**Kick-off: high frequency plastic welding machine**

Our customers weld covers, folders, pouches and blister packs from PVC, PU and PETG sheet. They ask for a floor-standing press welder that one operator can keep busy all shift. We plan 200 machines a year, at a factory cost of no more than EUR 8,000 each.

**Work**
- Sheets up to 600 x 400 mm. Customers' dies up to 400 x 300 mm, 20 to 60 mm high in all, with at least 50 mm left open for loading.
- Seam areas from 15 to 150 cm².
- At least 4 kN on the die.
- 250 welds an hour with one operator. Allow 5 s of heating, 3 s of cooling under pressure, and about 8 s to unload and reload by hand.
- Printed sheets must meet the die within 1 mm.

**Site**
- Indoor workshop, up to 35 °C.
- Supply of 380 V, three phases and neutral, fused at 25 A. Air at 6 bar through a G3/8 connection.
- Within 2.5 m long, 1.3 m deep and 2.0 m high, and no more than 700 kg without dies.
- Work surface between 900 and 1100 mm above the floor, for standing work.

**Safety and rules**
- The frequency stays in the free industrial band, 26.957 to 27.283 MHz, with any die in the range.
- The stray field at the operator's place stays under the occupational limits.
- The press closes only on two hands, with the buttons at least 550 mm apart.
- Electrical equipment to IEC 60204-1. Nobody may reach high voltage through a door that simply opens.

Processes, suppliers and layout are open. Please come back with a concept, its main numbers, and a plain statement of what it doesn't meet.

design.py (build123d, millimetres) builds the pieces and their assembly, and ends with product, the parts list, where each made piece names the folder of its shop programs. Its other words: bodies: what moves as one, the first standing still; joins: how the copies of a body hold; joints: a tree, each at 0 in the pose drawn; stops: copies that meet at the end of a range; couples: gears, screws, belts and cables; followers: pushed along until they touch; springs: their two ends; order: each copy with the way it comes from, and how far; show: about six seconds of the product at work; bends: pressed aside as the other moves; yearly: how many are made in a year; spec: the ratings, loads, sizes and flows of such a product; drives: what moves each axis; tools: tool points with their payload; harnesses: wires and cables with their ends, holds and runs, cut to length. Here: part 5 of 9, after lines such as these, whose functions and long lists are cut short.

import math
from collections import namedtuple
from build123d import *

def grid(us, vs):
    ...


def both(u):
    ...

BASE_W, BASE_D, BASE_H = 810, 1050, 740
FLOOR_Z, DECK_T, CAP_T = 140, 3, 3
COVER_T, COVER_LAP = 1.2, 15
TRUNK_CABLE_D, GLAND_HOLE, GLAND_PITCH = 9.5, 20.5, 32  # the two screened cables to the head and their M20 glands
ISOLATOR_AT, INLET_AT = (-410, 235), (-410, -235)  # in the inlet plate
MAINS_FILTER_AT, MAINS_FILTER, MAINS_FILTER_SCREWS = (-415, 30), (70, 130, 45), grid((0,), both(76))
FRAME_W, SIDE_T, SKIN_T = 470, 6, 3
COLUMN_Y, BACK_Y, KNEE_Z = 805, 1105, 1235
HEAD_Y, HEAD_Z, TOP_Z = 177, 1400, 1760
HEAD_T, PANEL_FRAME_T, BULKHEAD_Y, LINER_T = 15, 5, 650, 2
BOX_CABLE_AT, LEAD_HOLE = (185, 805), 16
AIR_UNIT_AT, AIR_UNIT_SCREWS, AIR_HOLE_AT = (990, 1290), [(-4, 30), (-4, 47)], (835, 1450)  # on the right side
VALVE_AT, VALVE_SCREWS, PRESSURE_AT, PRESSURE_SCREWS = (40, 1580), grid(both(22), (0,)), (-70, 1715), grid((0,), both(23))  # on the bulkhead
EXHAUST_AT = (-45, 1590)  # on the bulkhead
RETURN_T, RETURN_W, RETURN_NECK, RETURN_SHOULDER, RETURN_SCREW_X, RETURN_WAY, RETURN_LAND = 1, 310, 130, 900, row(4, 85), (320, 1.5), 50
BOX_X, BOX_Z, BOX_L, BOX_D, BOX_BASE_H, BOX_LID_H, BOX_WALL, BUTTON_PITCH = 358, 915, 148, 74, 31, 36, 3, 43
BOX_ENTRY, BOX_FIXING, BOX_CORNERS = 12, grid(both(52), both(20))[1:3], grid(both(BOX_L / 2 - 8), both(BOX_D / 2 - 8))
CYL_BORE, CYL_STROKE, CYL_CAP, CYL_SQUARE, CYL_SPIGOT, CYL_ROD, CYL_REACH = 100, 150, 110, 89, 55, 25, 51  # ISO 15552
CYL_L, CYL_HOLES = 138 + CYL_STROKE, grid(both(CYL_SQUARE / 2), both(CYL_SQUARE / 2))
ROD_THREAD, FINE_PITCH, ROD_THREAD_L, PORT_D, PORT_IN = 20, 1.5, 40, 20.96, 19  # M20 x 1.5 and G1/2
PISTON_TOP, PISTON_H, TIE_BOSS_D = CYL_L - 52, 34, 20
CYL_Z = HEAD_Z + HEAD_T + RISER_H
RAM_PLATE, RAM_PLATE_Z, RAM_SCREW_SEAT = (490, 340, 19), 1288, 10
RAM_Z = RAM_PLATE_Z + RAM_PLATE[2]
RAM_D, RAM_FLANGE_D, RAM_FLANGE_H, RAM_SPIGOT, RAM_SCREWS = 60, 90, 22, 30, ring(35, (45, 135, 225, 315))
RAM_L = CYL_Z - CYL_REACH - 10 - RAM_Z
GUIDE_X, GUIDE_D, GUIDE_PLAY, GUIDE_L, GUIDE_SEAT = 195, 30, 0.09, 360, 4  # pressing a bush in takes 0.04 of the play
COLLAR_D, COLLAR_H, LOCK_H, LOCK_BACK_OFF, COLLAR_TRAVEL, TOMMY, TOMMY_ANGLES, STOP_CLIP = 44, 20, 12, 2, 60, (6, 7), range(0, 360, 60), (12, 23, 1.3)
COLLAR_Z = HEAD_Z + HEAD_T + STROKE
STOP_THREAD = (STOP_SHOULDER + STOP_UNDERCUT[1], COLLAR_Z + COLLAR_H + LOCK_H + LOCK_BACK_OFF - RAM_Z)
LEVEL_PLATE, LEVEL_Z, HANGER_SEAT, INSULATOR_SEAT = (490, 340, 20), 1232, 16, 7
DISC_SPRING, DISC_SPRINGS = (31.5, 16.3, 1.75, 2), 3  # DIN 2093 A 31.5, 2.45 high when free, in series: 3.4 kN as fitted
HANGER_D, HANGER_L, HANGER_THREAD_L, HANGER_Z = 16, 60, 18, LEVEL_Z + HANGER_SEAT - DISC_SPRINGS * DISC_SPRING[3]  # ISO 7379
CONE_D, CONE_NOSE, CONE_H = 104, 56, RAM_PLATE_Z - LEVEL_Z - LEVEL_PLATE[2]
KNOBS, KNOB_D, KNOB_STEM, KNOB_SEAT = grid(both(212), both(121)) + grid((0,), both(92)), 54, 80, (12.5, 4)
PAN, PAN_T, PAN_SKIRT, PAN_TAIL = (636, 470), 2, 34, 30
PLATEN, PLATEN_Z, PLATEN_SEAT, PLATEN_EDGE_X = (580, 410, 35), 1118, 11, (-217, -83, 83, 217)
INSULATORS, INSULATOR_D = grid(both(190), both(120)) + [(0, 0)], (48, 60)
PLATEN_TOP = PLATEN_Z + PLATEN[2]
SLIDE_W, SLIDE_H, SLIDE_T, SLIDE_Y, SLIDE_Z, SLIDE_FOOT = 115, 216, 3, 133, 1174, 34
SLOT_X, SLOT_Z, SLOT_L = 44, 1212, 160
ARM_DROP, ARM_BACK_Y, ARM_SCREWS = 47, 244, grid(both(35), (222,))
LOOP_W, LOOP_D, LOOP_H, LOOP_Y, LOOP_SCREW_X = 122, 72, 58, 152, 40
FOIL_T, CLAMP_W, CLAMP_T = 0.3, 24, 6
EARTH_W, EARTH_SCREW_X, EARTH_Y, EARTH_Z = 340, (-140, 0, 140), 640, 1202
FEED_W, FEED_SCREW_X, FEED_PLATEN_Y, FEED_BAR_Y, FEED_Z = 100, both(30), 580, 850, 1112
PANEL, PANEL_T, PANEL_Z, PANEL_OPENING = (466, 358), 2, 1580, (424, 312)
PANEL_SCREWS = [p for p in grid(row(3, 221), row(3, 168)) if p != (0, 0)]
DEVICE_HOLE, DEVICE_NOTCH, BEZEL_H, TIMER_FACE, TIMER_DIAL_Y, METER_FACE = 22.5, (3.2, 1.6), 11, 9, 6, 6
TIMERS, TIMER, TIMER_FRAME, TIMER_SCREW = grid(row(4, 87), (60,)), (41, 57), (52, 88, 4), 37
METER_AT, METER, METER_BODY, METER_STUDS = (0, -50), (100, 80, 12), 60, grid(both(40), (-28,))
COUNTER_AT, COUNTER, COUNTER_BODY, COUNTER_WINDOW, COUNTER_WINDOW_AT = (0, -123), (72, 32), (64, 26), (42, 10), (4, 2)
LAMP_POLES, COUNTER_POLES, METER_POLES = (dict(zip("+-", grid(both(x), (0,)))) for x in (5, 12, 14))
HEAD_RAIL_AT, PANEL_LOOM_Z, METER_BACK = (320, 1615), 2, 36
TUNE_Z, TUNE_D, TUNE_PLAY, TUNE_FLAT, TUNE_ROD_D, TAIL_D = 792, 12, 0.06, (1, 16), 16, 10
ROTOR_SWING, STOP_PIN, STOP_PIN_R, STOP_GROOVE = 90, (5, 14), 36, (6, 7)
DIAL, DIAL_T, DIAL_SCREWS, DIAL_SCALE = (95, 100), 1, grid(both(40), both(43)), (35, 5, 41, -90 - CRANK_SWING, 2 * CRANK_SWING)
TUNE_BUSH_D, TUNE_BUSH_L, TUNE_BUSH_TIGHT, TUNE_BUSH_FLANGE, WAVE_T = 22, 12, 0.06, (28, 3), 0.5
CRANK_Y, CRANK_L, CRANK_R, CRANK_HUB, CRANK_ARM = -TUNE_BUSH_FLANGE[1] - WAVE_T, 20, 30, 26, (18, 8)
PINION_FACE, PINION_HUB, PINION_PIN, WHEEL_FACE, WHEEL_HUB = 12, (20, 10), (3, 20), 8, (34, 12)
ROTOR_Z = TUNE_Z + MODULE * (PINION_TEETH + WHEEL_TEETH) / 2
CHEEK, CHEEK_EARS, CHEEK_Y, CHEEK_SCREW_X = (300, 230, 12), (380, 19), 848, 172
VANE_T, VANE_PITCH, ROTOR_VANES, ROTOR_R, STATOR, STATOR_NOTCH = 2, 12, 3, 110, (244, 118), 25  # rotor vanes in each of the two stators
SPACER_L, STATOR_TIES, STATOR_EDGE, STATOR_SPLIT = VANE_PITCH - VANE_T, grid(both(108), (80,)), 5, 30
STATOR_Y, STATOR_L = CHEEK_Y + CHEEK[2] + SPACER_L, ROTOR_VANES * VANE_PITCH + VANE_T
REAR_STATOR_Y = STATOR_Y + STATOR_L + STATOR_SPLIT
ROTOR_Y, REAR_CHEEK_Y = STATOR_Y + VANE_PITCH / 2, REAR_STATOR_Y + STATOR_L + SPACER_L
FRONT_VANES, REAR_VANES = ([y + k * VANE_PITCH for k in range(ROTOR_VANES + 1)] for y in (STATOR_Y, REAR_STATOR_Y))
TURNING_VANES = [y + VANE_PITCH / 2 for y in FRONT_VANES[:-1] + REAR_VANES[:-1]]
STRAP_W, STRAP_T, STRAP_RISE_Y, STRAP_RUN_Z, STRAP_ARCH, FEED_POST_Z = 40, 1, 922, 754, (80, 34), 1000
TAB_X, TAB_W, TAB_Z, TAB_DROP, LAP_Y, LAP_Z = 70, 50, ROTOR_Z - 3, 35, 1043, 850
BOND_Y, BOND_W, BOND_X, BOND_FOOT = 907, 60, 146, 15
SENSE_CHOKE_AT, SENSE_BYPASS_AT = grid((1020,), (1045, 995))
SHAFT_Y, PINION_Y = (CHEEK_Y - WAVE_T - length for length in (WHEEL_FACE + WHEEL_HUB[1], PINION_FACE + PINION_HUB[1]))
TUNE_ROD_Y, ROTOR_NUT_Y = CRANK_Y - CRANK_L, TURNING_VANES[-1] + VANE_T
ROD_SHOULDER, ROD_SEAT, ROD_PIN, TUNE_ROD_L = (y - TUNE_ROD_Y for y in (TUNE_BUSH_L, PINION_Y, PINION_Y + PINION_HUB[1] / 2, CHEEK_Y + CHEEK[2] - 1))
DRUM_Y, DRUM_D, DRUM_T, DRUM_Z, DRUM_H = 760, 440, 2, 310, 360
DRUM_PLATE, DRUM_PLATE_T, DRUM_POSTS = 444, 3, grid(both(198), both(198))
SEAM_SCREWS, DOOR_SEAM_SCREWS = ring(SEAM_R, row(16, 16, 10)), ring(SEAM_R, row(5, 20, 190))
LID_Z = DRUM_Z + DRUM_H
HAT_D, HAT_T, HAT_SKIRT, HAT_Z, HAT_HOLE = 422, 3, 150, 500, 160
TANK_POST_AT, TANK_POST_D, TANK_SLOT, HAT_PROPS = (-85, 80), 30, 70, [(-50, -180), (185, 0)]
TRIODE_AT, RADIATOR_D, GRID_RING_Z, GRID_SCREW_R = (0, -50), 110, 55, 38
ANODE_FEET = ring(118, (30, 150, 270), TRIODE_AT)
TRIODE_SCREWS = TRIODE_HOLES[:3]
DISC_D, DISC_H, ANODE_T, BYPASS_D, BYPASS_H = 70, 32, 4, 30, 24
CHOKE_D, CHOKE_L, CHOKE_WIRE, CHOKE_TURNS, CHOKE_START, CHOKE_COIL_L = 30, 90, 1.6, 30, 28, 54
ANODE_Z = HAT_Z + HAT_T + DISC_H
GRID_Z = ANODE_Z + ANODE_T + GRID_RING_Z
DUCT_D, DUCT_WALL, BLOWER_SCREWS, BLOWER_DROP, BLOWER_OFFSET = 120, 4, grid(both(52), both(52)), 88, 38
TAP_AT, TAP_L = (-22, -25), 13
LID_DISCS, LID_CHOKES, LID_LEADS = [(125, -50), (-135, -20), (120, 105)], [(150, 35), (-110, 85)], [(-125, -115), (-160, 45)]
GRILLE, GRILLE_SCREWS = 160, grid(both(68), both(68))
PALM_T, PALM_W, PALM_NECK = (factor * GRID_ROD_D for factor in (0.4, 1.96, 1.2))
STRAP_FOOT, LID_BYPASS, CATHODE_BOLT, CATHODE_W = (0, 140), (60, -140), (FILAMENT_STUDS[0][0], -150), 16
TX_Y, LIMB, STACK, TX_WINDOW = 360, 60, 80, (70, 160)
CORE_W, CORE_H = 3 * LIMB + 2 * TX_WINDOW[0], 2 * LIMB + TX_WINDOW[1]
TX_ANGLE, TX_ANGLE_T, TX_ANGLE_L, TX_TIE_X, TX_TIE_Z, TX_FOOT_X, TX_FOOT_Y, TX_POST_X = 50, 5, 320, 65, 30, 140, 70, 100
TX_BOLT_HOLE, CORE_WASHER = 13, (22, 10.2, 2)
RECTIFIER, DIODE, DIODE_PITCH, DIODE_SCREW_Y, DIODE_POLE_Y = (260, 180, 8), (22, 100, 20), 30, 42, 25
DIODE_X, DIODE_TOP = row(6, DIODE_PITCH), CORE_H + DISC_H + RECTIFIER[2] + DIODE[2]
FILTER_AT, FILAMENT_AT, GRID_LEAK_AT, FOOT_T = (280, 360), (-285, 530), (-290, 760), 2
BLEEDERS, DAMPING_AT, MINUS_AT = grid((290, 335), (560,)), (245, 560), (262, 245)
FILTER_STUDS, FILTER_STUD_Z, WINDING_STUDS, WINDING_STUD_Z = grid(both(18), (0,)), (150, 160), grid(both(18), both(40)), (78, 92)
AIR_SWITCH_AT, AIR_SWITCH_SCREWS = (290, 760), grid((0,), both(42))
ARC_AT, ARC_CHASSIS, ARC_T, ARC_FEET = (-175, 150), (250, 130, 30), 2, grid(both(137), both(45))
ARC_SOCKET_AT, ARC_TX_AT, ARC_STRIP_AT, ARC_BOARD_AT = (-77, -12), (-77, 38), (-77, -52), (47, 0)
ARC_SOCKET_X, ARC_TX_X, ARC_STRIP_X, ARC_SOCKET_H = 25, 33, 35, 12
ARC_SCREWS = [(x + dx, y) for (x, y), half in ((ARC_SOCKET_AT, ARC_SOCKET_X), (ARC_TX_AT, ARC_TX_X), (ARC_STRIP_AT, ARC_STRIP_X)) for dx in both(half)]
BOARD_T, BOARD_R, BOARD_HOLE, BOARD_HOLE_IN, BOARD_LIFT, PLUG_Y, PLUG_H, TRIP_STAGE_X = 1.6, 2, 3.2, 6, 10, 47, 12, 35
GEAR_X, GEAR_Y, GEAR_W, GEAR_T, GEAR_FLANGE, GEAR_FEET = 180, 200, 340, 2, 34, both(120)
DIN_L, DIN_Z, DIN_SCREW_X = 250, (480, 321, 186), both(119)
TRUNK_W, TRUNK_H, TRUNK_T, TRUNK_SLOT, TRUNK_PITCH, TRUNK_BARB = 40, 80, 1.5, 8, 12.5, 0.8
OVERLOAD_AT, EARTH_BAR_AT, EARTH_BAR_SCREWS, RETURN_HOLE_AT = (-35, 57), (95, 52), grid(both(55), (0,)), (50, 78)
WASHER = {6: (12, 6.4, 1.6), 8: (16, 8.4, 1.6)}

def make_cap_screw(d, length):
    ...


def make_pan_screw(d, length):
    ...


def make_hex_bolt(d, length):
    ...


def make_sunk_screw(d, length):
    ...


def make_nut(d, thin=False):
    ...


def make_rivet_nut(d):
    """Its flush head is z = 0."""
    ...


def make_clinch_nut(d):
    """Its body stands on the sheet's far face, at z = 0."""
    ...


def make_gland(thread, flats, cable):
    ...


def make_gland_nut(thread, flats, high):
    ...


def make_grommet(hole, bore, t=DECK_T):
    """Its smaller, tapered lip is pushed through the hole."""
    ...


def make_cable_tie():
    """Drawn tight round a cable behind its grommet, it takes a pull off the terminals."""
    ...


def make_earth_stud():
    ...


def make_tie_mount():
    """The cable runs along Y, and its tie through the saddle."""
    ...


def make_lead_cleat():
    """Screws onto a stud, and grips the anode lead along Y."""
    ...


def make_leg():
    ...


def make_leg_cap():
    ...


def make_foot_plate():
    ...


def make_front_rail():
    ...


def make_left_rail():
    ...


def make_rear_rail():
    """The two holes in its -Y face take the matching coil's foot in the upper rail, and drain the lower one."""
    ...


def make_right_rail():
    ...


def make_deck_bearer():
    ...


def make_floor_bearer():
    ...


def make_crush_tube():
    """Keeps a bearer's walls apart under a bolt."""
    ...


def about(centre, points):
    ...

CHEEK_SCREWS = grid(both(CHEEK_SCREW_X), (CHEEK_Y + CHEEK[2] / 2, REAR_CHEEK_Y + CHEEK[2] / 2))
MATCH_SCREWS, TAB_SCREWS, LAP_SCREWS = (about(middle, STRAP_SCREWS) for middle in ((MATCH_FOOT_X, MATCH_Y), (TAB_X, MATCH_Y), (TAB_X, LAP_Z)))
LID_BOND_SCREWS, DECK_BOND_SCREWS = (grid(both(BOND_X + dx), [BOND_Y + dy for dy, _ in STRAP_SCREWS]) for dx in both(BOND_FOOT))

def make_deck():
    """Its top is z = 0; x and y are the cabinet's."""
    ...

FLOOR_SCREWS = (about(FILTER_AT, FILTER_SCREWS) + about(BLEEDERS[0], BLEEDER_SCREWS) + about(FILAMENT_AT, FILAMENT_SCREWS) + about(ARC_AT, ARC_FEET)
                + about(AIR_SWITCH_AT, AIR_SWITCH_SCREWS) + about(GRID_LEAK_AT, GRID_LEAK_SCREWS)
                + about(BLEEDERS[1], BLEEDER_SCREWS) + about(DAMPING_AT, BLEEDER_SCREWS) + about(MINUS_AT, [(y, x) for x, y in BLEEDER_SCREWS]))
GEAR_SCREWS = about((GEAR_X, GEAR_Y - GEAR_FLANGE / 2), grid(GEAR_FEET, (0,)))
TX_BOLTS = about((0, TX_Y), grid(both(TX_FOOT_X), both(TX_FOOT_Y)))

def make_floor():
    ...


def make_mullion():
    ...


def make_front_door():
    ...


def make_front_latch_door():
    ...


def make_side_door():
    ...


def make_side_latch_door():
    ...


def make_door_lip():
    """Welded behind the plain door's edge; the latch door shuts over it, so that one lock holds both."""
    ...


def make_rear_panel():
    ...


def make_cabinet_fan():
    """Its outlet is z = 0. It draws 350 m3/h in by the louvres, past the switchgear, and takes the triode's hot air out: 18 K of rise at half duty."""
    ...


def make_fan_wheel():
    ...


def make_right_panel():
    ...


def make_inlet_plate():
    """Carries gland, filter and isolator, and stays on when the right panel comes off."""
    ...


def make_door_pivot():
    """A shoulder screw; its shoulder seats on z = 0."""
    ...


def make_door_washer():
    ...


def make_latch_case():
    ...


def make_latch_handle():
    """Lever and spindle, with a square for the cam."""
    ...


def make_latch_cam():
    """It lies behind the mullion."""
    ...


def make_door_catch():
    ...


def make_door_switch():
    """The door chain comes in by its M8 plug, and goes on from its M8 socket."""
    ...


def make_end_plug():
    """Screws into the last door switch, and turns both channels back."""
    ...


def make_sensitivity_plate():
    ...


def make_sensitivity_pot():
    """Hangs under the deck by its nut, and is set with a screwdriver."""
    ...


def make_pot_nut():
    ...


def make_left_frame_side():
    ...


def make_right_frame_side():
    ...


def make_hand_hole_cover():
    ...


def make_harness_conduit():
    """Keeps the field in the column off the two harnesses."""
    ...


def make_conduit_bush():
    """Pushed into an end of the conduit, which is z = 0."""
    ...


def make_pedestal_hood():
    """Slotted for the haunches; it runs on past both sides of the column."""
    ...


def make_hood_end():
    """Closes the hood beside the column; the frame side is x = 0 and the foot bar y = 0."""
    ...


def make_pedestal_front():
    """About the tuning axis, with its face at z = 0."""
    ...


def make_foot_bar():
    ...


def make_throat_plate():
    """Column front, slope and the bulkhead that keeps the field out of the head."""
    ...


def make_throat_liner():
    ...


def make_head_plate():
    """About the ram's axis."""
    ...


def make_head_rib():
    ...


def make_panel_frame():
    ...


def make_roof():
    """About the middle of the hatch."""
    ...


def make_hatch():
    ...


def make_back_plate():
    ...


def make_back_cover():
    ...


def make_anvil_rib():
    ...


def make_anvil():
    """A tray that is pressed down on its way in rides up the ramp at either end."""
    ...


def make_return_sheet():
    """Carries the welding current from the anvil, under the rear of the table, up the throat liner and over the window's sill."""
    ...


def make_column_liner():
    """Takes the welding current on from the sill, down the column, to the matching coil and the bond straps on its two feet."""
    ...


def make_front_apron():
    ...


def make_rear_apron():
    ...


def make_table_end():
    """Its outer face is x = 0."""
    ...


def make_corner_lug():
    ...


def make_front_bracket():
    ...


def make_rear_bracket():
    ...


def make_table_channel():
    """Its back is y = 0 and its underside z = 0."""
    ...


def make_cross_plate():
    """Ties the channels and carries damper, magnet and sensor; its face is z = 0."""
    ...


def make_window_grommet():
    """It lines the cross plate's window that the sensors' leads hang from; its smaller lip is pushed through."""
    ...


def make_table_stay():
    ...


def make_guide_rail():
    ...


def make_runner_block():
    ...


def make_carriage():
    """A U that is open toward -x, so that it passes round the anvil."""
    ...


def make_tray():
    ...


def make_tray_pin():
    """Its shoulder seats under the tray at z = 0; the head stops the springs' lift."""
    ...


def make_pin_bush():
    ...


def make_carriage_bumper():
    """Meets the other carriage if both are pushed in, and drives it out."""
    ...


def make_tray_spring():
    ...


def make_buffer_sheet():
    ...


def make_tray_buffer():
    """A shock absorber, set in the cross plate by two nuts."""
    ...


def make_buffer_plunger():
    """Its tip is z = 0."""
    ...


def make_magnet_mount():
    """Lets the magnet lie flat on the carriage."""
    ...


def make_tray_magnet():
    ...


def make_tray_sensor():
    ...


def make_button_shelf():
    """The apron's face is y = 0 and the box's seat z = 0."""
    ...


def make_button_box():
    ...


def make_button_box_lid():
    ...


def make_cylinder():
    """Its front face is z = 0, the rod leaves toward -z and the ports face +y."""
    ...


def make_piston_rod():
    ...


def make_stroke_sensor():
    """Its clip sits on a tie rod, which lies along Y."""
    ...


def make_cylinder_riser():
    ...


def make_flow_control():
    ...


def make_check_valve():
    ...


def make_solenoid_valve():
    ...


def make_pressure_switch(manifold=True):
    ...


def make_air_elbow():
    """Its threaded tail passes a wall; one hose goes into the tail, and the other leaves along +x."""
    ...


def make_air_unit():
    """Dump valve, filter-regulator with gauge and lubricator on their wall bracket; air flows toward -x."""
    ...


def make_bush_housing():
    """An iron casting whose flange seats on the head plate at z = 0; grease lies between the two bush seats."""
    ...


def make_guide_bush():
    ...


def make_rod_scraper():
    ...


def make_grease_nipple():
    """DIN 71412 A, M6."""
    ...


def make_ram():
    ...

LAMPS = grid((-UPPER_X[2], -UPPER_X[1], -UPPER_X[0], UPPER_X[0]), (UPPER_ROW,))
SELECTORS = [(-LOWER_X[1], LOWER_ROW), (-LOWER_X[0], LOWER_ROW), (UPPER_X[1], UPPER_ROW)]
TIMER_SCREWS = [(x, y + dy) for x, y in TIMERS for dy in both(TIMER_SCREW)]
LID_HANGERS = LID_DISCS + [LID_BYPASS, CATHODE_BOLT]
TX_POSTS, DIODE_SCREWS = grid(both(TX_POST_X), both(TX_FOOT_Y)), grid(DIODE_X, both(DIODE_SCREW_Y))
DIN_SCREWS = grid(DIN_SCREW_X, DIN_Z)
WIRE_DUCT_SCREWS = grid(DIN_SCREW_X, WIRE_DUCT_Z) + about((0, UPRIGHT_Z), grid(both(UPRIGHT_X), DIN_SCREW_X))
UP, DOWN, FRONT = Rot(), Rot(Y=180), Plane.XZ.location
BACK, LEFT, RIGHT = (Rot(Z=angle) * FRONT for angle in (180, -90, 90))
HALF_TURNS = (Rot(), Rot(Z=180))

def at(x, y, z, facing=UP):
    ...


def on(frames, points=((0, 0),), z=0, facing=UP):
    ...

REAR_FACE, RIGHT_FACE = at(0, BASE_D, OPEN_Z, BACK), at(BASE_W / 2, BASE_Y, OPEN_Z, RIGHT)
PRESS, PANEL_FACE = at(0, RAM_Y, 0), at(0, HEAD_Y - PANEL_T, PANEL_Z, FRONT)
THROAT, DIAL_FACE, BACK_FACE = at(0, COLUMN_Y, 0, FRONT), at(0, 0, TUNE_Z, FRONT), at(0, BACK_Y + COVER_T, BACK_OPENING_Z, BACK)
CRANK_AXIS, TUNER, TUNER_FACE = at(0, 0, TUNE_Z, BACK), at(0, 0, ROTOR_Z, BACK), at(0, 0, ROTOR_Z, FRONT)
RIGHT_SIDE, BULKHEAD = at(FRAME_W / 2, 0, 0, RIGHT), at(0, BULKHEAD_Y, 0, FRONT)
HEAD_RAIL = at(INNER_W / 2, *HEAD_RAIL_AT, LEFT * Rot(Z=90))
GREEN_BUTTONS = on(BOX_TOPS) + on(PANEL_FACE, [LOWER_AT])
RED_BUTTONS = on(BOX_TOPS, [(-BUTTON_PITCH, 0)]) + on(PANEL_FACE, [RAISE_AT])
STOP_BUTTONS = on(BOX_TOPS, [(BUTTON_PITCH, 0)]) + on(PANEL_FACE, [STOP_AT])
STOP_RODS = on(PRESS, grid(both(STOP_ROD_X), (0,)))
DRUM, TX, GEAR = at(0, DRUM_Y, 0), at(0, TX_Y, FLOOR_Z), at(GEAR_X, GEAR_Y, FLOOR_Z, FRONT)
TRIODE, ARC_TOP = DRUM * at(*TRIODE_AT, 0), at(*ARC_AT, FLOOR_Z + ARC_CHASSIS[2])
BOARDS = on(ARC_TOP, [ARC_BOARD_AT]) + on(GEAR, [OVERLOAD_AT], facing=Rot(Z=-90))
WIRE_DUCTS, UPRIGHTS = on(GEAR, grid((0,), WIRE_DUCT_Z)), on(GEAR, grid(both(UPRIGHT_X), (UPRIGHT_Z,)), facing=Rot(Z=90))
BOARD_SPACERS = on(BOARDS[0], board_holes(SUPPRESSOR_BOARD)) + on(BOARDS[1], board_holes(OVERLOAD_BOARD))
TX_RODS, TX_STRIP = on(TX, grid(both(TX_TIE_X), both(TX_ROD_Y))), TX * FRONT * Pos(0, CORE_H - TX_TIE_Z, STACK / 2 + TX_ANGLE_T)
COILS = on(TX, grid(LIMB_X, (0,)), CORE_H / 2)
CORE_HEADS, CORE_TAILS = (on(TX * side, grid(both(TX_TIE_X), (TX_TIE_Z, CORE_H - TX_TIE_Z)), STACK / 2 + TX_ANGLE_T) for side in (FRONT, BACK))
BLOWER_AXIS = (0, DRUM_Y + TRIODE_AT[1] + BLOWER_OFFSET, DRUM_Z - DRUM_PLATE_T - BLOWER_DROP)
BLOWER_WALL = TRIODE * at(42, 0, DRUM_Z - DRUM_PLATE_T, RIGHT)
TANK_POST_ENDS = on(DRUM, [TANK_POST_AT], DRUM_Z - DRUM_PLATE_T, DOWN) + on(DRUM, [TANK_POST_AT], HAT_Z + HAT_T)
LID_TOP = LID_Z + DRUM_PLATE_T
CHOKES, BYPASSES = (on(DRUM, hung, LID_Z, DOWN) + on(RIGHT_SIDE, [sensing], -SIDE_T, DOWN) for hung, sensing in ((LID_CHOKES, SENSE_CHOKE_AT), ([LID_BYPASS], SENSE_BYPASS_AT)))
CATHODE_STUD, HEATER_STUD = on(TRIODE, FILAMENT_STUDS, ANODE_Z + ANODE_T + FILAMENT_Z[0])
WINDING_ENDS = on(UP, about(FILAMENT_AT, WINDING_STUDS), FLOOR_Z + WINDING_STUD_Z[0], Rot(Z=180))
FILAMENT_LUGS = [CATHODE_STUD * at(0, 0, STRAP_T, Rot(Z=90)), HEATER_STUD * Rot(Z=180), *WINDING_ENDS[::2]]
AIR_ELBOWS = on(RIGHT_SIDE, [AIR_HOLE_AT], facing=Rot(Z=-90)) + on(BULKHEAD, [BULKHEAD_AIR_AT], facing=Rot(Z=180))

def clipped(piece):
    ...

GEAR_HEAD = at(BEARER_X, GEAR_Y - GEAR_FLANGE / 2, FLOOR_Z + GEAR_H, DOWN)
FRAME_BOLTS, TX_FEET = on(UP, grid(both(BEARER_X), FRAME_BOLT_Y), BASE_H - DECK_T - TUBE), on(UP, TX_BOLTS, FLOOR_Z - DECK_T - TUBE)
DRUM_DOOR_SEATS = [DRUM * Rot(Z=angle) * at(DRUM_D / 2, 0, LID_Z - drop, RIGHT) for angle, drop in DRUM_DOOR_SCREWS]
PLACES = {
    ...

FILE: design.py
    "Cylinder riser": on(PRESS, z=HEAD_Z + HEAD_T),
    "Cylinder": on(PRESS, z=CYL_Z),
    "Piston rod": on(PRESS, z=CYL_Z),
    "Stroke sensor": [PRESS * at(*CYL_HOLES[2], CYL_Z + PISTON_TOP - PISTON_H / 2, Rot(Z=45) * FRONT)],
    "Cylinder screw": on(PRESS, CYL_HOLES, HEAD_Z, DOWN),
    "Check valve": on(PRESS, [(0, CYL_CAP / 2)], CYL_Z + PORT_IN, BACK * Rot(Z=180)),
    "Flow control": on(PRESS, [(0, CYL_CAP / 2)], CYL_Z + CYL_L - PORT_IN, BACK),
    "Solenoid valve": on(BULKHEAD, [VALVE_AT]),
    "Valve screw": on(BULKHEAD, about(VALVE_AT, VALVE_SCREWS), 27),
    "Pressure switch": on(BULKHEAD, [PRESSURE_AT]),
    "Exhaust switch": on(BULKHEAD, [EXHAUST_AT]),
    "Pressure switch screw": on(on(BULKHEAD, [PRESSURE_AT, EXHAUST_AT]), PRESSURE_SCREWS, FOOT_T),
    "Air unit": on(RIGHT_SIDE, [AIR_UNIT_AT]),
    "Air unit screw": on(RIGHT_SIDE, about(AIR_UNIT_AT, AIR_UNIT_SCREWS), 3),
    "Air elbow": AIR_ELBOWS,
    "Rod nut": on(PRESS, z=RAM_Z + RAM_L),
    "Ram": on(PRESS, z=RAM_Z),
    "Ram plate": on(PRESS, z=RAM_PLATE_Z),
    "Ram screw": on(PRESS, RAM_SCREWS, RAM_PLATE_Z + RAM_SCREW_SEAT, DOWN),
    "Guide rod": on(PRESS, grid(both(GUIDE_X), (0,)), RAM_Z - GUIDE_SEAT),
    "Guide bolt": on(PRESS, grid(both(GUIDE_X), (0,)), RAM_PLATE_Z, DOWN),
    "Stop rod": on(STOP_RODS, z=RAM_Z),
    "Stop rod nut": on(STOP_RODS, z=RAM_PLATE_Z, facing=DOWN),
    "Stop collar": on(STOP_RODS, z=COLLAR_Z),
    "Lock collar": on(STOP_RODS, z=COLLAR_Z + COLLAR_H),
    "Stop clip": on(STOP_RODS, z=RAM_Z + STOP_THREAD[1], facing=Rot(Z=90)),
    "Pivot cone": on(PRESS, z=RAM_PLATE_Z - CONE_H),
    "Levelling plate": on(PRESS, z=LEVEL_Z),
    "Hanger washer": [PRESS * at(0, 0, HANGER_Z + (k + 1 - k % 2) * DISC_SPRING[3], UP if k % 2 else DOWN) for k in range(DISC_SPRINGS)],
    "Hanger screw": on(PRESS, z=HANGER_Z, facing=DOWN),
    "Levelling screw": on(PRESS, KNOBS, RAM_PLATE_Z - CONE_H - KNOB_SEAT[1]),
    "Levelling knob": on(PRESS, KNOBS, RAM_PLATE_Z - CONE_H - KNOB_SEAT[1]),
    "Shield pan": on(PRESS, z=LEVEL_Z),
    "Insulator": on(PRESS, INSULATORS, PLATEN_TOP),
    "Insulator screw": on(PRESS, INSULATORS[:4], LEVEL_Z + INSULATOR_SEAT),
    "Platen": on(PRESS, z=PLATEN_Z),
    "Platen screw": on(PRESS, INSULATORS, PLATEN_Z + PLATEN_SEAT, DOWN),
    "Earth arm": on(UP, z=LEVEL_Z),
    "Arm screw": on(UP, ARM_SCREWS, LEVEL_Z + SLIDE_T),
    "Arm nut": on(UP, ARM_SCREWS, LEVEL_Z - PAN_T, DOWN),
    "Earth slide": [at(0, SLIDE_Y, SLIDE_Z)],
    "Slide bolt": on(UP, grid(both(SLOT_X), (SLIDE_Y,)), SLOT_Z, FRONT),
    "Wing nut": on(UP, grid(both(SLOT_X), (SLIDE_Y + 2 * SLIDE_T,)), SLOT_Z, BACK),
    "Earth loop": [at(0, LOOP_Y, SLIDE_Z)],
    "Loop bar": [at(0, LOOP_Y, SLIDE_Z - FOIL_T - CLAMP_T)],
    "Loop screw": on(UP, grid(both(LOOP_SCREW_X), (LOOP_Y,)), SLIDE_Z + SLIDE_T),
    "Earth strip": [UP],
    "Earth clamp": [at(0, EARTH_Y, LEVEL_Z + FOIL_T), *on(THROAT, [(0, EARTH_Z)], FOIL_T)],
    "Earth screw": on(UP, grid(EARTH_SCREW_X, (EARTH_Y,)), LEVEL_Z + FOIL_T + CLAMP_T) + on(THROAT, grid(EARTH_SCREW_X, (EARTH_Z,)), FOIL_T + CLAMP_T),
    "Earth nut": on(UP, grid(EARTH_SCREW_X, (EARTH_Y,)), LEVEL_Z - PAN_T, DOWN),
    "Feed strip": [UP],
    "Feed clamp": [at(0, FEED_PLATEN_Y, PLATEN_TOP + FOIL_T), at(0, FEED_BAR_Y, FEED_Z + FOIL_T)],
    "Feed bolt": on([at(0, FEED_PLATEN_Y, PLATEN_TOP), at(0, FEED_BAR_Y, FEED_Z)], grid(FEED_SCREW_X, (0,)), FOIL_T + CLAMP_T),
    "Feed nut": on(UP, grid(FEED_SCREW_X, (FEED_BAR_Y,)), FEED_Z - VANE_T, DOWN),

    "Control panel": [PANEL_FACE],
    "Panel screw": on(PANEL_FACE, PANEL_SCREWS),
    "Timer frame": on(PANEL_FACE, TIMERS),
    "Timer screw": on(PANEL_FACE, TIMER_SCREWS, TIMER_FRAME[2]),
    "Timer": on(PANEL_FACE, TIMERS),
    "Timer dial": on(PANEL_FACE, about((0, TIMER_DIAL_Y), TIMERS), TIMER_FACE),
    "Timer socket": on(PANEL_FACE, TIMERS),
    "Meter": on(PANEL_FACE, [METER_AT]),
    "Meter mask": on(PANEL_FACE, [METER_AT]),
    "Meter cover": on(PANEL_FACE, [METER_AT]),
    "Meter nut": on(PANEL_FACE, about(METER_AT, METER_STUDS), -PANEL_T, DOWN),
    "Meter pole nut": on(PANEL_FACE, about(METER_AT, METER_POLES.values()), -METER_BACK, DOWN),
    "Counter": on(PANEL_FACE, [COUNTER_AT]),
    "Counter drums": on(PANEL_FACE, about(COUNTER_AT, [COUNTER_WINDOW_AT])),
    "Counter pane": on(PANEL_FACE, about(COUNTER_AT, [COUNTER_WINDOW_AT])),
    "Green lamp": on(PANEL_FACE, LAMPS[:1]),
    "Amber lamp": on(PANEL_FACE, LAMPS[1::2]),
    "Red lamp": on(PANEL_FACE, LAMPS[2:3]),
    "Lamp nut": on(PANEL_FACE, LAMPS, -PANEL_T, DOWN),
    "Start button": GREEN_BUTTONS,
    "Start cap": GREEN_BUTTONS,
    "Raise button": RED_BUTTONS,
    "Raise cap": RED_BUTTONS,
    "Emergency stop": STOP_BUTTONS,
    "Mushroom": STOP_BUTTONS,
    "Selector": on(PANEL_FACE, SELECTORS),
    "Selector knob": on(PANEL_FACE, SELECTORS, facing=Rot(Z=-45)),
    "Contact block": on(GREEN_BUTTONS + RED_BUTTONS + on(PANEL_FACE, SELECTORS), z=-PANEL_T, facing=DOWN),
    "Stop contact block": on(STOP_BUTTONS, z=-PANEL_T, facing=DOWN),
    "Head rail": [HEAD_RAIL],
    "Head rail screw": on(HEAD_RAIL, grid(DIN_SCREW_X, (0,)), 1),
    "Head terminals": [HEAD_RAIL],

    "Front cheek": on(TUNER_FACE, z=-CHEEK_Y - CHEEK[2]),
    "Rear cheek": on(TUNER_FACE, z=-REAR_CHEEK_Y - CHEEK[2]),
    "Cheek screw": on(UP, CHEEK_SCREWS, BASE_H + RETURN_T + CHEEK_EARS[1]),

    "Feed bar": on(TUNER_FACE, z=-STATOR_Y - VANE_T),
    "Input bar": on(TUNER_FACE, z=-REAR_VANES[-1] - VANE_T),
    "Feed post": [at(0, STATOR_Y, FEED_POST_Z, FRONT)],
    "Feed post bolt": [at(0, STATOR_Y + VANE_T, FEED_POST_Z, BACK), at(0, COLUMN_Y - RETURN_T, FEED_POST_Z, FRONT)],
    "Stator vane": [TUNER * Pos(Z=y) for y in FRONT_VANES[1:] + REAR_VANES[:-1]],
    "Stator spacer": on([TUNER * Pos(Z=y - SPACER_L) for y in FRONT_VANES] + [TUNER * Pos(Z=y + VANE_T) for y in REAR_VANES], STATOR_TIES),
    "Stator screw": on(TUNER, STATOR_TIES, STATOR_Y + STATOR_L) + on(TUNER_FACE, STATOR_TIES, -REAR_STATOR_Y),
    "Stator nut": on(TUNER_FACE, STATOR_TIES, -CHEEK_Y) + on(TUNER, STATOR_TIES, REAR_CHEEK_Y + CHEEK[2]),
    "Rotor shaft": on(TUNER, z=SHAFT_Y),
    "Rotor vane": [TUNER * at(0, 0, y, Rot(Z=90)) for y in TURNING_VANES],
    "Rotor spacer": [TUNER * Pos(Z=y + VANE_T) for k, y in enumerate(TURNING_VANES, 1) if k % ROTOR_VANES],
    "Rotor sleeve": on(TUNER, z=TURNING_VANES[ROTOR_VANES - 1] + VANE_T),
    "Rotor nut": on(TUNER, z=ROTOR_NUT_Y),
    "Tuning wheel": on(TUNER, z=SHAFT_Y),
    "Tuning pinion": on(CRANK_AXIS, z=PINION_Y),
    "Pinion pin": [at(0, TUNE_ROD_Y + ROD_PIN, TUNE_Z - PINION_PIN[1] / 2)],
    "Wheel pin": on(TUNER, [(0, STOP_PIN_R)], SHAFT_Y + WHEEL_HUB[1]),
    "Set screw": [at(0, TUNE_ROD_Y + CRANK_ARM[1], TUNE_Z + CRANK_HUB / 2)],
    "Wheel set screw": [at(0, SHAFT_Y + WHEEL_HUB[1] / 2, ROTOR_Z + WHEEL_HUB[0] / 2)],
    "Tuning rod": on(CRANK_AXIS, z=TUNE_ROD_Y),
    "Tuning bush": [DIAL_FACE],
    "Dial plate": [DIAL_FACE],
    "Dial screw": on(DIAL_FACE, DIAL_SCREWS, DIAL_T),
    "Wave washer": on(DIAL_FACE, z=TUNE_BUSH_FLANGE[1]) + on(TUNER_FACE, z=-CHEEK_Y),
    "Crank": on(DIAL_FACE, z=-CRANK_Y),
    "Crank knob": on(DIAL_FACE, [(0, -CRANK_R)], CRANK_L - CRANK_Y),
    "Output strap": [UP],
    "Matching coil": [UP],
    "Coil rivet nut": on(UP, MATCH_SCREWS, BASE_H),
    "Coil bolt": on(UP, MATCH_SCREWS, BASE_H + RETURN_T + STRAP_T),
    "Bond strap": [at(side * BOND_X, BOND_Y, LID_TOP, Rot(Z=-90 * side)) for side in both(1)],
    "Strap screw": on(UP, LID_BOND_SCREWS, LID_TOP + STRAP_T) + on(UP, DECK_BOND_SCREWS, BASE_H + RETURN_T + STRAP_T),
    "Lap bolt": [at(x, LAP_Y + VANE_T, z, BACK) for x, z in LAP_SCREWS] + on(UP, TAB_SCREWS, TAB_Z + STRAP_T),
    "Lap nut": [at(x, LAP_Y - STRAP_T, z, FRONT) for x, z in LAP_SCREWS] + on(UP, TAB_SCREWS, TAB_Z - VANE_T, DOWN),

    "Drum floor": on(DRUM, z=DRUM_Z),
    "Drum": on(DRUM, z=DRUM_Z),
    "Drum door": on(DRUM, z=DRUM_Z),
    "Drum door screw": on(DRUM_DOOR_SEATS, z=DRUM_T),
    "Drum flange": on(DRUM, z=LID_Z),
    "Door flange": on(DRUM, z=LID_Z),
    "Seam screw": on(DRUM, SEAM_SCREWS, LID_TOP),
    "Door seam screw": on(DRUM, DOOR_SEAM_SCREWS, LID_Z - DRUM_PLATE_T, DOWN),
    "Drum leg": on(DRUM, DRUM_POSTS, FLOOR_Z),
    "Drum post": on(DRUM, DRUM_POSTS, DRUM_Z),
    "Drum lid": on(DRUM, z=LID_Z),
    "Lid bolt": on(DRUM, DRUM_POSTS, LID_TOP),
    "Leg bolt": on(DRUM, DRUM_POSTS, FLOOR_Z - DECK_T, DOWN),
    "Drum grille": on(TRIODE, z=LID_TOP),
    "Grille screw": on(TRIODE, GRILLE_SCREWS, LID_TOP + DRUM_T),
    "Tank post": on(DRUM, [TANK_POST_AT], DRUM_Z),
    "Tank washer": TANK_POST_ENDS,
    "Tank bolt": on(TANK_POST_ENDS, z=WASHER[8][2]),
    "Hat prop": on(DRUM, HAT_PROPS, DRUM_Z),
    "Prop bolt": on(DRUM, HAT_PROPS, DRUM_Z - DRUM_PLATE_T, DOWN) + on(DRUM, HAT_PROPS, HAT_Z + HAT_T),
    "Hat": on(DRUM, z=HAT_Z),
    "Hat skirt": on(DRUM, z=HAT_Z - HAT_SKIRT),
    "Blocking capacitor": on(DRUM, ANODE_FEET[:2], HAT_Z + HAT_T),
    "Anode standoff": on(DRUM, ANODE_FEET[2:], HAT_Z + HAT_T),
    "Output capacitor": on(DRUM, [STRAP_FOOT], HAT_Z + HAT_T),
    "Output bolt": on(DRUM, [STRAP_FOOT], HAT_Z, DOWN) + on(DRUM, [STRAP_FOOT], ANODE_Z + STRAP_T),
    "Anode bolt": on(DRUM, ANODE_FEET, HAT_Z, DOWN) + on(DRUM, ANODE_FEET, ANODE_Z + ANODE_T),
    "Anode plate": on(TRIODE, z=ANODE_Z),
    "Triode": on(TRIODE, z=ANODE_Z + ANODE_T),
    "Triode screw": on(TRIODE, TRIODE_SCREWS, ANODE_Z + ANODE_T + 3),
    "Air duct": on(TRIODE, z=DRUM_Z),
    "Disc capacitor": on(DRUM, LID_DISCS, LID_Z, DOWN),
    "Choke former": CHOKES,
    "Choke coil": on(CHOKES, z=CHOKE_START),
    "Choke bolt": on(DRUM, LID_CHOKES, LID_TOP) + on(RIGHT_SIDE, [SENSE_CHOKE_AT]),
    "Choke terminal": on(CHOKES, z=CHOKE_L),
    "Bypass capacitor": BYPASSES,
    "Hanging bolt": on(DRUM, LID_HANGERS, LID_TOP),
    "Sense bolt": on(RIGHT_SIDE, [SENSE_BYPASS_AT]),
    "Terminal bolt": on(DRUM, LID_DISCS[1:], LID_Z - DISC_H, DOWN) + on(BYPASSES, z=BYPASS_H),
    "Grid coil": on(TRIODE, z=GRID_Z + PALM_T / 2),
    "Grid bolt": on(DRUM, LID_DISCS[:1], LID_Z - DISC_H - PALM_T, DOWN),
    "Grid screw": on(TRIODE, [(GRID_SCREW_R, 0)], GRID_Z + PALM_T),
    "Cathode strap": [CATHODE_STUD],
    "Filament lug": FILAMENT_LUGS,
    "Filament nut": on(FILAMENT_LUGS, z=1) + WINDING_ENDS[1::2] + on(DRUM, [CATHODE_BOLT], LID_Z - STRAP_T, DOWN),
    "Blower": on(TRIODE, z=DRUM_Z - DRUM_PLATE_T),
    "Blower wheel": [at(*BLOWER_AXIS, RIGHT)],
    "Pressure tap": on(BLOWER_WALL, [TAP_AT]),
    "Tap nut": on(BLOWER_WALL, [TAP_AT], -2, DOWN),
    "Blower screw": on(TRIODE, BLOWER_SCREWS, DRUM_Z - DRUM_PLATE_T - 6, DOWN),

    "Core": [TX],
    "Yoke": on(TX, z=CORE_H - LIMB),
    "Coil former": COILS,
    "Primary coil": COILS,
    "Coil barrier": COILS,
    "Secondary coil": COILS,
    "Core foot": [TX * turn * Pos(0, STACK / 2) for turn in HALF_TURNS],
    "Core clamp": [TX * turn * at(0, STACK / 2, CORE_H, DOWN) for turn in HALF_TURNS],
    "Core sleeve": on(CORE_HEADS, z=-STACK - 2 * TX_ANGLE_T),
    "Core washer": CORE_HEADS + CORE_TAILS,
    "Core bolt": on(CORE_HEADS, z=CORE_WASHER[2]),
    "Core nut": on(CORE_TAILS, z=CORE_WASHER[2]),
    "Tie rod": on(TX_RODS, z=0.5),
    "Tie rod nut": on(TX_RODS, z=TX_ANGLE_T) + on(TX_RODS, z=CORE_H),
    "Transformer bolt": on(TX_FEET, facing=DOWN),
    "Transformer nut": on(UP, TX_BOLTS, FLOOR_Z + TX_ANGLE_T),
    "Rectifier standoff": on(TX, TX_POSTS, CORE_H),
    "Rectifier bolt": on(TX, TX_POSTS, CORE_H - TX_ANGLE_T, DOWN) + on(TX, TX_POSTS, CORE_H + DISC_H + RECTIFIER[2]),
    "Rectifier board": on(TX, z=CORE_H + DISC_H),
    "Diode": on(TX, grid(DIODE_X, (0,)), CORE_H + DISC_H + RECTIFIER[2]),
    "Diode screw": on(TX, DIODE_SCREWS, CORE_H + DISC_H + RECTIFIER[2] + FOOT_T),
    "Rectifier bus": on(TX, grid(DIODE_X[1::3], (-DIODE_POLE_Y,)), DIODE_TOP),
    "Pole screw": on(TX, grid(DIODE_X, (DIODE_POLE_Y,)), DIODE_TOP) + on(TX, grid(DIODE_X, (-DIODE_POLE_Y,)), DIODE_TOP + STRAP_T),
    "Filter capacitor": on(UP, [FILTER_AT], FLOOR_Z),
    "Capacitor nut": on(UP, about(FILTER_AT, FILTER_STUDS), FLOOR_Z + FILTER_STUD_Z[0]),
    "Bleeder": on(UP, BLEEDERS, FLOOR_Z),
    "Damping resistor": on(UP, [DAMPING_AT], FLOOR_Z),
    "Minus resistor": on(UP, [MINUS_AT], FLOOR_Z, Rot(Z=90)),
    "Grid leak": on(UP, [GRID_LEAK_AT], FLOOR_Z),
    "Filament transformer": on(UP, [FILAMENT_AT], FLOOR_Z),
    "Terminal boot": WINDING_ENDS[1::2],
    "Airflow switch": on(UP, [AIR_SWITCH_AT], FLOOR_Z),
    "Floor screw": on(UP, FLOOR_SCREWS, FLOOR_Z + FOOT_T),

    "Suppressor chassis": on(UP, [ARC_AT], FLOOR_Z),
    "Suppressor socket": on(ARC_TOP, [ARC_SOCKET_AT]),
    "Suppressor tube": on(ARC_TOP, [ARC_SOCKET_AT], ARC_SOCKET_H),
    "Top cap": on(ARC_TOP, [ARC_SOCKET_AT], ARC_SOCKET_H + 124),
    "Suppressor transformer": on(ARC_TOP, [ARC_TX_AT]),
    "Terminal strip": on(ARC_TOP, [ARC_STRIP_AT]) + [TX_STRIP],
    "Strip screw": on(TX_STRIP, grid(both(ARC_STRIP_X), (0,)), FOOT_T),
    "Suppressor screw": on(ARC_TOP, ARC_SCREWS, FOOT_T),
    "Suppressor board": on(BOARDS[0], z=BOARD_LIFT),
    "Overload board": on(BOARDS[1], z=BOARD_LIFT),
    "Board spacer": BOARD_SPACERS,
    "Board screw": on(BOARD_SPACERS, z=BOARD_LIFT + BOARD_T),
    "Gear plate": [GEAR],
    "Plate grommet": on(GEAR, [RETURN_HOLE_AT]),
    "Gear plate bolt": on(UP, GEAR_SCREWS, FLOOR_Z + GEAR_T),
    "Gear head bolt": on(GEAR_HEAD, z=GEAR_T),
    "DIN rail": on(GEAR, grid((0,), DIN_Z)),
    "Wire duct": WIRE_DUCTS,
    "Upright duct": UPRIGHTS,
    "Duct lid": on(WIRE_DUCTS, z=TRUNK_H),
    "Upright lid": on(UPRIGHTS, z=TRUNK_H),
    "Earth bar": on(GEAR, [EARTH_BAR_AT]),
    "Gear screw": on(GEAR, DIN_SCREWS, 1) + on(GEAR, about(EARTH_BAR_AT, EARTH_BAR_SCREWS), FOOT_T) + on(GEAR, WIRE_DUCT_SCREWS, TRUNK_T),
    "Main breaker": clipped("Main breaker"),
    "Control breaker": clipped("Control breaker"),
    "Power supply": clipped("Power supply"),
    "Safety relay": clipped("Safety relay"),
    "Two-hand relay": clipped("Two-hand relay"),
    "Warm-up timer": clipped("Warm-up timer"),
    "Contactor": clipped("Contactor"),
    "Relay": clipped("Relay"),
    "Guided relay": clipped("Guided relay"),
    "Motor fuse": clipped("Motor fuse"),
    "Filament fuse": clipped("Filament fuse"),
    "Suppressor fuse": clipped("Suppressor fuse"),
    "Terminal block": clipped("Terminal block"),
    "Mains terminals": clipped("Mains terminals"),
    "Isolator": on(RIGHT_FACE, [ISOLATOR_AT], COVER_T),
    "Isolator handle": on(RIGHT_FACE, [ISOLATOR_AT], COVER_T),
    "Isolator block": on(RIGHT_FACE, [ISOLATOR_AT], COVER_T),
    "Mains gland": on(RIGHT_FACE, [INLET_AT], COVER_T),
    "Gland nut": on(RIGHT_FACE, [INLET_AT], facing=DOWN),
    "Mains filter": on(RIGHT_FACE, [MAINS_FILTER_AT], facing=DOWN),
    "Filter screw": on(RIGHT_FACE, about(MAINS_FILTER_AT, MAINS_FILTER_SCREWS), COVER_T),
    "Filter nut": on(RIGHT_FACE, about(MAINS_FILTER_AT, MAINS_FILTER_SCREWS), -FOOT_T, DOWN),
}


def placed(name, piece):
    return [place * piece for place in PLACES[name]]


if __name__ == "__main__":
    assembly = Compound(children=[
        *placed("Foot plate", make_foot_plate()),  # Foot plate
        *placed("Leg", make_leg()),  # Leg
        *placed("Leg cap", make_leg_cap()),  # Leg cap
        *placed("Front rail", make_front_rail()),  # Front rail
        *placed("Left rail", make_left_rail()),  # Left rail
        *placed("Rear rail", make_rear_rail()),  # Rear rail
        *placed("Right rail", make_right_rail()),  # Right rail
        *placed("Floor bearer", make_floor_bearer()),  # Floor bearer
        *placed("Deck bearer", make_deck_bearer()),  # Deck bearer
        *placed("Crush tube", make_crush_tube()),  # Crush tube
        *placed("Floor", make_floor()),  # Floor
        *placed("Deck", make_deck()),  # Deck
        *placed("Mullion", make_mullion()),  # Mullion
        *placed("Front door", make_front_door()),  # Front door
        *placed("Front latch door", make_front_latch_door()),  # Front latch door
        *placed("Side door", make_side_door()),  # Side door
        *placed("Side latch door", make_side_latch_door()),  # Side latch door
        *placed("Door lip", make_door_lip()),  # Door lip
        *placed("Rivet nut", make_rivet_nut(6)),  # Rivet nut
        *placed("Catch rivet nut", make_rivet_nut(4)),  # Catch rivet nut
        *placed("Panel rivet nut", make_rivet_nut(5)),  # Panel rivet nut
        *placed("Table rivet nut", make_rivet_nut(8)),  # Table rivet nut
        *placed("Clinch nut M3", make_clinch_nut(3)),  # Clinch nut M3
        *placed("Clinch nut M4", make_clinch_nut(4)),  # Clinch nut M4
        *placed("Clinch nut M5", make_clinch_nut(5)),  # Clinch nut M5
        *placed("Clinch nut M6", make_clinch_nut(6)),  # Clinch nut M6
        *placed("Door pivot", make_door_pivot()),  # Door pivot
        *placed("Door washer", make_door_washer()),  # Door washer
        *placed("Latch case", make_latch_case()),  # Latch case
        *placed("Latch handle", make_latch_handle()),  # Latch handle
        *placed("Latch cam", make_latch_cam()),  # Latch cam
        *placed("Cam screw", make_pan_screw(4, 8)),  # Cam screw
        *placed("Latch screw", make_pan_screw(4, 6)),  # Latch screw
        *placed("Door catch", make_door_catch()),  # Door catch
        *placed("Door switch", make_door_switch()),  # Door switch
        *placed("End plug", make_end_plug()),  # End plug
        *placed("Catch screw", make_pan_screw(4, 16)),  # Catch screw
        *placed("Rear panel", make_rear_panel()),  # Rear panel
        *placed("Right panel", make_right_panel()),  # Right panel
        *placed("Inlet plate", make_inlet_plate()),  # Inlet plate
        *placed("Cabinet fan", make_cabinet_fan()),  # Cabinet fan
        *placed("Fan wheel", make_fan_wheel()),  # Fan wheel
        *placed("Fan screw", make_pan_screw(5, 8)),  # Fan screw
        *placed("Hatch", make_hatch()),  # Hatch
        *placed("Back cover", make_back_cover()),  # Back cover
        *placed("Hand hole cover", make_hand_hole_cover()),  # Hand hole cover
        *placed("Cover screw", make_pan_screw(5, 8)),  # Cover screw
        *placed("Cabinet screw", make_pan_screw(5, 16)),  # Cabinet screw
        *placed("Earth stud", make_earth_stud()),  # Earth stud
        *placed("Panel stud", make_earth_stud()),  # Panel stud
        *placed("Stud nut", make_nut(6)),  # Stud nut
        *placed("Return stud", make_earth_stud()),  # Return stud
        *placed("Chassis stud", make_earth_stud()),  # Chassis stud
        *placed("Return nut", make_nut(6)),  # Return nut
        *placed("Sensitivity plate", make_sensitivity_plate()),  # Sensitivity plate
        *placed("Sensitivity pot", make_sensitivity_pot()),  # Sensitivity pot
        *placed("Pot nut", make_pot_nut()),  # Pot nut
        *placed("Harness grommet", make_grommet(40, 32)),  # Harness grommet
        *placed("Lid grommet", make_grommet(40, 32)),  # Lid grommet
        *placed("Grid grommet", make_grommet(BOX_ENTRY, 7, DRUM_PLATE_T)),  # Grid grommet
        *placed("Lead grommet", make_grommet(LEAD_HOLE, 10)),  # Lead grommet
        *placed("Tie mount", make_tie_mount()),  # Tie mount
        *placed("Cleat stud", make_earth_stud()),  # Cleat stud
        *placed("Lead cleat", make_lead_cleat()),  # Lead cleat
        *placed("Left frame side", make_left_frame_side()),  # Left frame side
        *placed("Right frame side", make_right_frame_side()),  # Right frame side
        *placed("Harness conduit", make_harness_conduit()),  # Harness conduit
        *placed("Conduit bush", make_conduit_bush()),  # Conduit bush
        *placed("Trunk gland", make_gland(20, 24, TRUNK_CABLE_D)),  # Trunk gland
        *placed("Wall nut", make_gland_nut(20, 24, 3.5)),  # Wall nut
        *placed("Pedestal hood", make_pedestal_hood()),  # Pedestal hood
        *placed("Pedestal front", make_pedestal_front()),  # Pedestal front
        *placed("Foot bar", make_foot_bar()),  # Foot bar
        *placed("Hood end", make_hood_end()),  # Hood end
        *placed("Throat plate", make_throat_plate()),  # Throat plate
        *placed("Head plate", make_head_plate()),  # Head plate
        *placed("Head rib", make_head_rib()),  # Head rib
        *placed("Panel frame", make_panel_frame()),  # Panel frame
        *placed("Roof", make_roof()),  # Roof
        *placed("Back plate", make_back_plate()),  # Back plate
        *placed("Anvil rib", make_anvil_rib()),  # Anvil rib
        *placed("Frame bolt", make_hex_bolt(10, 70)),  # Frame bolt
        *placed("Side grommet", make_grommet(LEAD_HOLE, 11, SIDE_T)),  # Side grommet
        *placed("Throat liner", make_throat_liner()),  # Throat liner
        *placed("Liner screw", make_pan_screw(5, 8)),  # Liner screw
        *placed("Anvil", make_anvil()),  # Anvil
        *placed("Anvil screw", make_cap_screw(8, 20)),  # Anvil screw
        *placed("Return sheet", make_return_sheet()),  # Return sheet
        *placed("Return screw", make_hex_bolt(5, 10)),  # Return screw
        *placed("Column liner", make_column_liner()),  # Column liner
        *placed("Sill screw", make_hex_bolt(5, 10)),  # Sill screw
        *placed("Table channel", make_table_channel()),  # Table channel
        *placed("Cross plate", make_cross_plate()),  # Cross plate
        *placed("Window grommet", make_window_grommet()),  # Window grommet
        *placed("Table end", make_table_end()),  # Table end
        *placed("Corner lug", make_corner_lug()),  # Corner lug
        *placed("Front bracket", make_front_bracket()),  # Front bracket
        *placed("Rear bracket", make_rear_bracket()),  # Rear bracket
        *placed("Table stay", make_table_stay()),  # Table stay
        *placed("Table bolt", make_hex_bolt(8, 25)),  # Table bolt
        *placed("Front apron", make_front_apron()),  # Front apron
        *placed("Rear apron", make_rear_apron()),  # Rear apron
        *placed("Apron screw", make_sunk_screw(6, 14)),  # Apron screw
        *placed("Guide rail", make_guide_rail()),  # Guide rail
        *placed("Rail screw", make_cap_screw(4, 16)),  # Rail screw
        *placed("Runner block", make_runner_block()),  # Runner block
        *placed("Carriage", make_carriage()),  # Carriage
        *placed("Pin bush", make_pin_bush()),  # Pin bush
        *placed("Carriage bumper", make_carriage_bumper()),  # Carriage bumper
        *placed("Block screw", make_cap_screw(4, 16)),  # Block screw
        *placed("Tray spring", make_tray_spring()),  # Tray spring
        *placed("Tray", make_tray()),  # Tray
        *placed("Tray pin", make_tray_pin()),  # Tray pin
        *placed("Buffer sheet", make_buffer_sheet()),  # Buffer sheet
        *placed("Tray buffer", make_tray_buffer()),  # Tray buffer
        *placed("Buffer plunger", make_buffer_plunger()),  # Buffer plunger
        *placed("Buffer nut", make_nut(12, thin=True)),  # Buffer nut
        *placed("Magnet mount", make_magnet_mount()),  # Magnet mount
        *placed("Tray magnet", make_tray_magnet()),  # Tray magnet
        *placed("Tray sensor", make_tray_sensor()),  # Tray sensor
        *placed("Sensor nut", make_nut(12, thin=True)),  # Sensor nut
        *placed("Button shelf", make_button_shelf()),  # Button shelf
        *placed("Shelf screw", make_pan_screw(6, 10)),  # Shelf screw
        *placed("Button box", make_button_box()),  # Button box
        *placed("Box grommet", make_grommet(BOX_ENTRY, 7, BOX_WALL)),  # Box grommet
        *placed("Cable tie", make_cable_tie()),  # Cable tie
        *placed("Box screw", make_pan_screw(4, 10)),  # Box screw
        *placed("Box nut", make_nut(4)),  # Box nut
        *placed("Button box lid", make_button_box_lid()),  # Button box lid
        *placed("Box lid screw", make_pan_screw(4, 40)),  # Box lid screw
        *placed("Pedestal gland", make_gland(12, 15, 7)),  # Pedestal gland
        *placed("Bush housing", make_bush_housing()),  # Bush housing
        *placed("Guide bush", make_guide_bush()),  # Guide bush
        *placed("Rod scraper", make_rod_scraper()),  # Rod scraper
        *placed("Grease nipple", make_grease_nipple()),  # Grease nipple
        *placed("Housing screw", make_cap_screw(10, 25)),  # Housing screw
        *placed("Cylinder riser", make_cylinder_riser()),  # Cylinder riser
        *placed("Cylinder", make_cylinder()),  # Cylinder
        *placed("Piston rod", make_piston_rod()),  # Piston rod
        *placed("Stroke sensor", make_stroke_sensor()),  # Stroke sensor
        *placed("Cylinder screw", make_cap_screw(10, 75)),  # Cylinder screw
        *placed("Check valve", make_check_valve()),  # Check valve
        *placed("Flow control", make_flow_control()),  # Flow control
        *placed("Solenoid valve", make_solenoid_valve()),  # Solenoid valve
        *placed("Valve screw", make_cap_screw(4, 35)),  # Valve screw
        *placed("Pressure switch", make_pressure_switch()),  # Pressure switch
        *placed("Exhaust switch", make_pressure_switch(manifold=False)),  # Exhaust switch

        *placed("Pressure switch screw", make_pan_screw(4, 8)),  # Pressure switch screw
        *placed("Air unit", make_air_unit()),  # Air unit
        *placed("Air unit screw", make_cap_screw(6, 10)),  # Air unit screw
        *placed("Air elbow", make_air_elbow()),  # Air elbow
        *placed("Rod nut", make_nut(20, thin=True)),  # Rod nut
        *placed("Ram", make_ram()),  # Ram
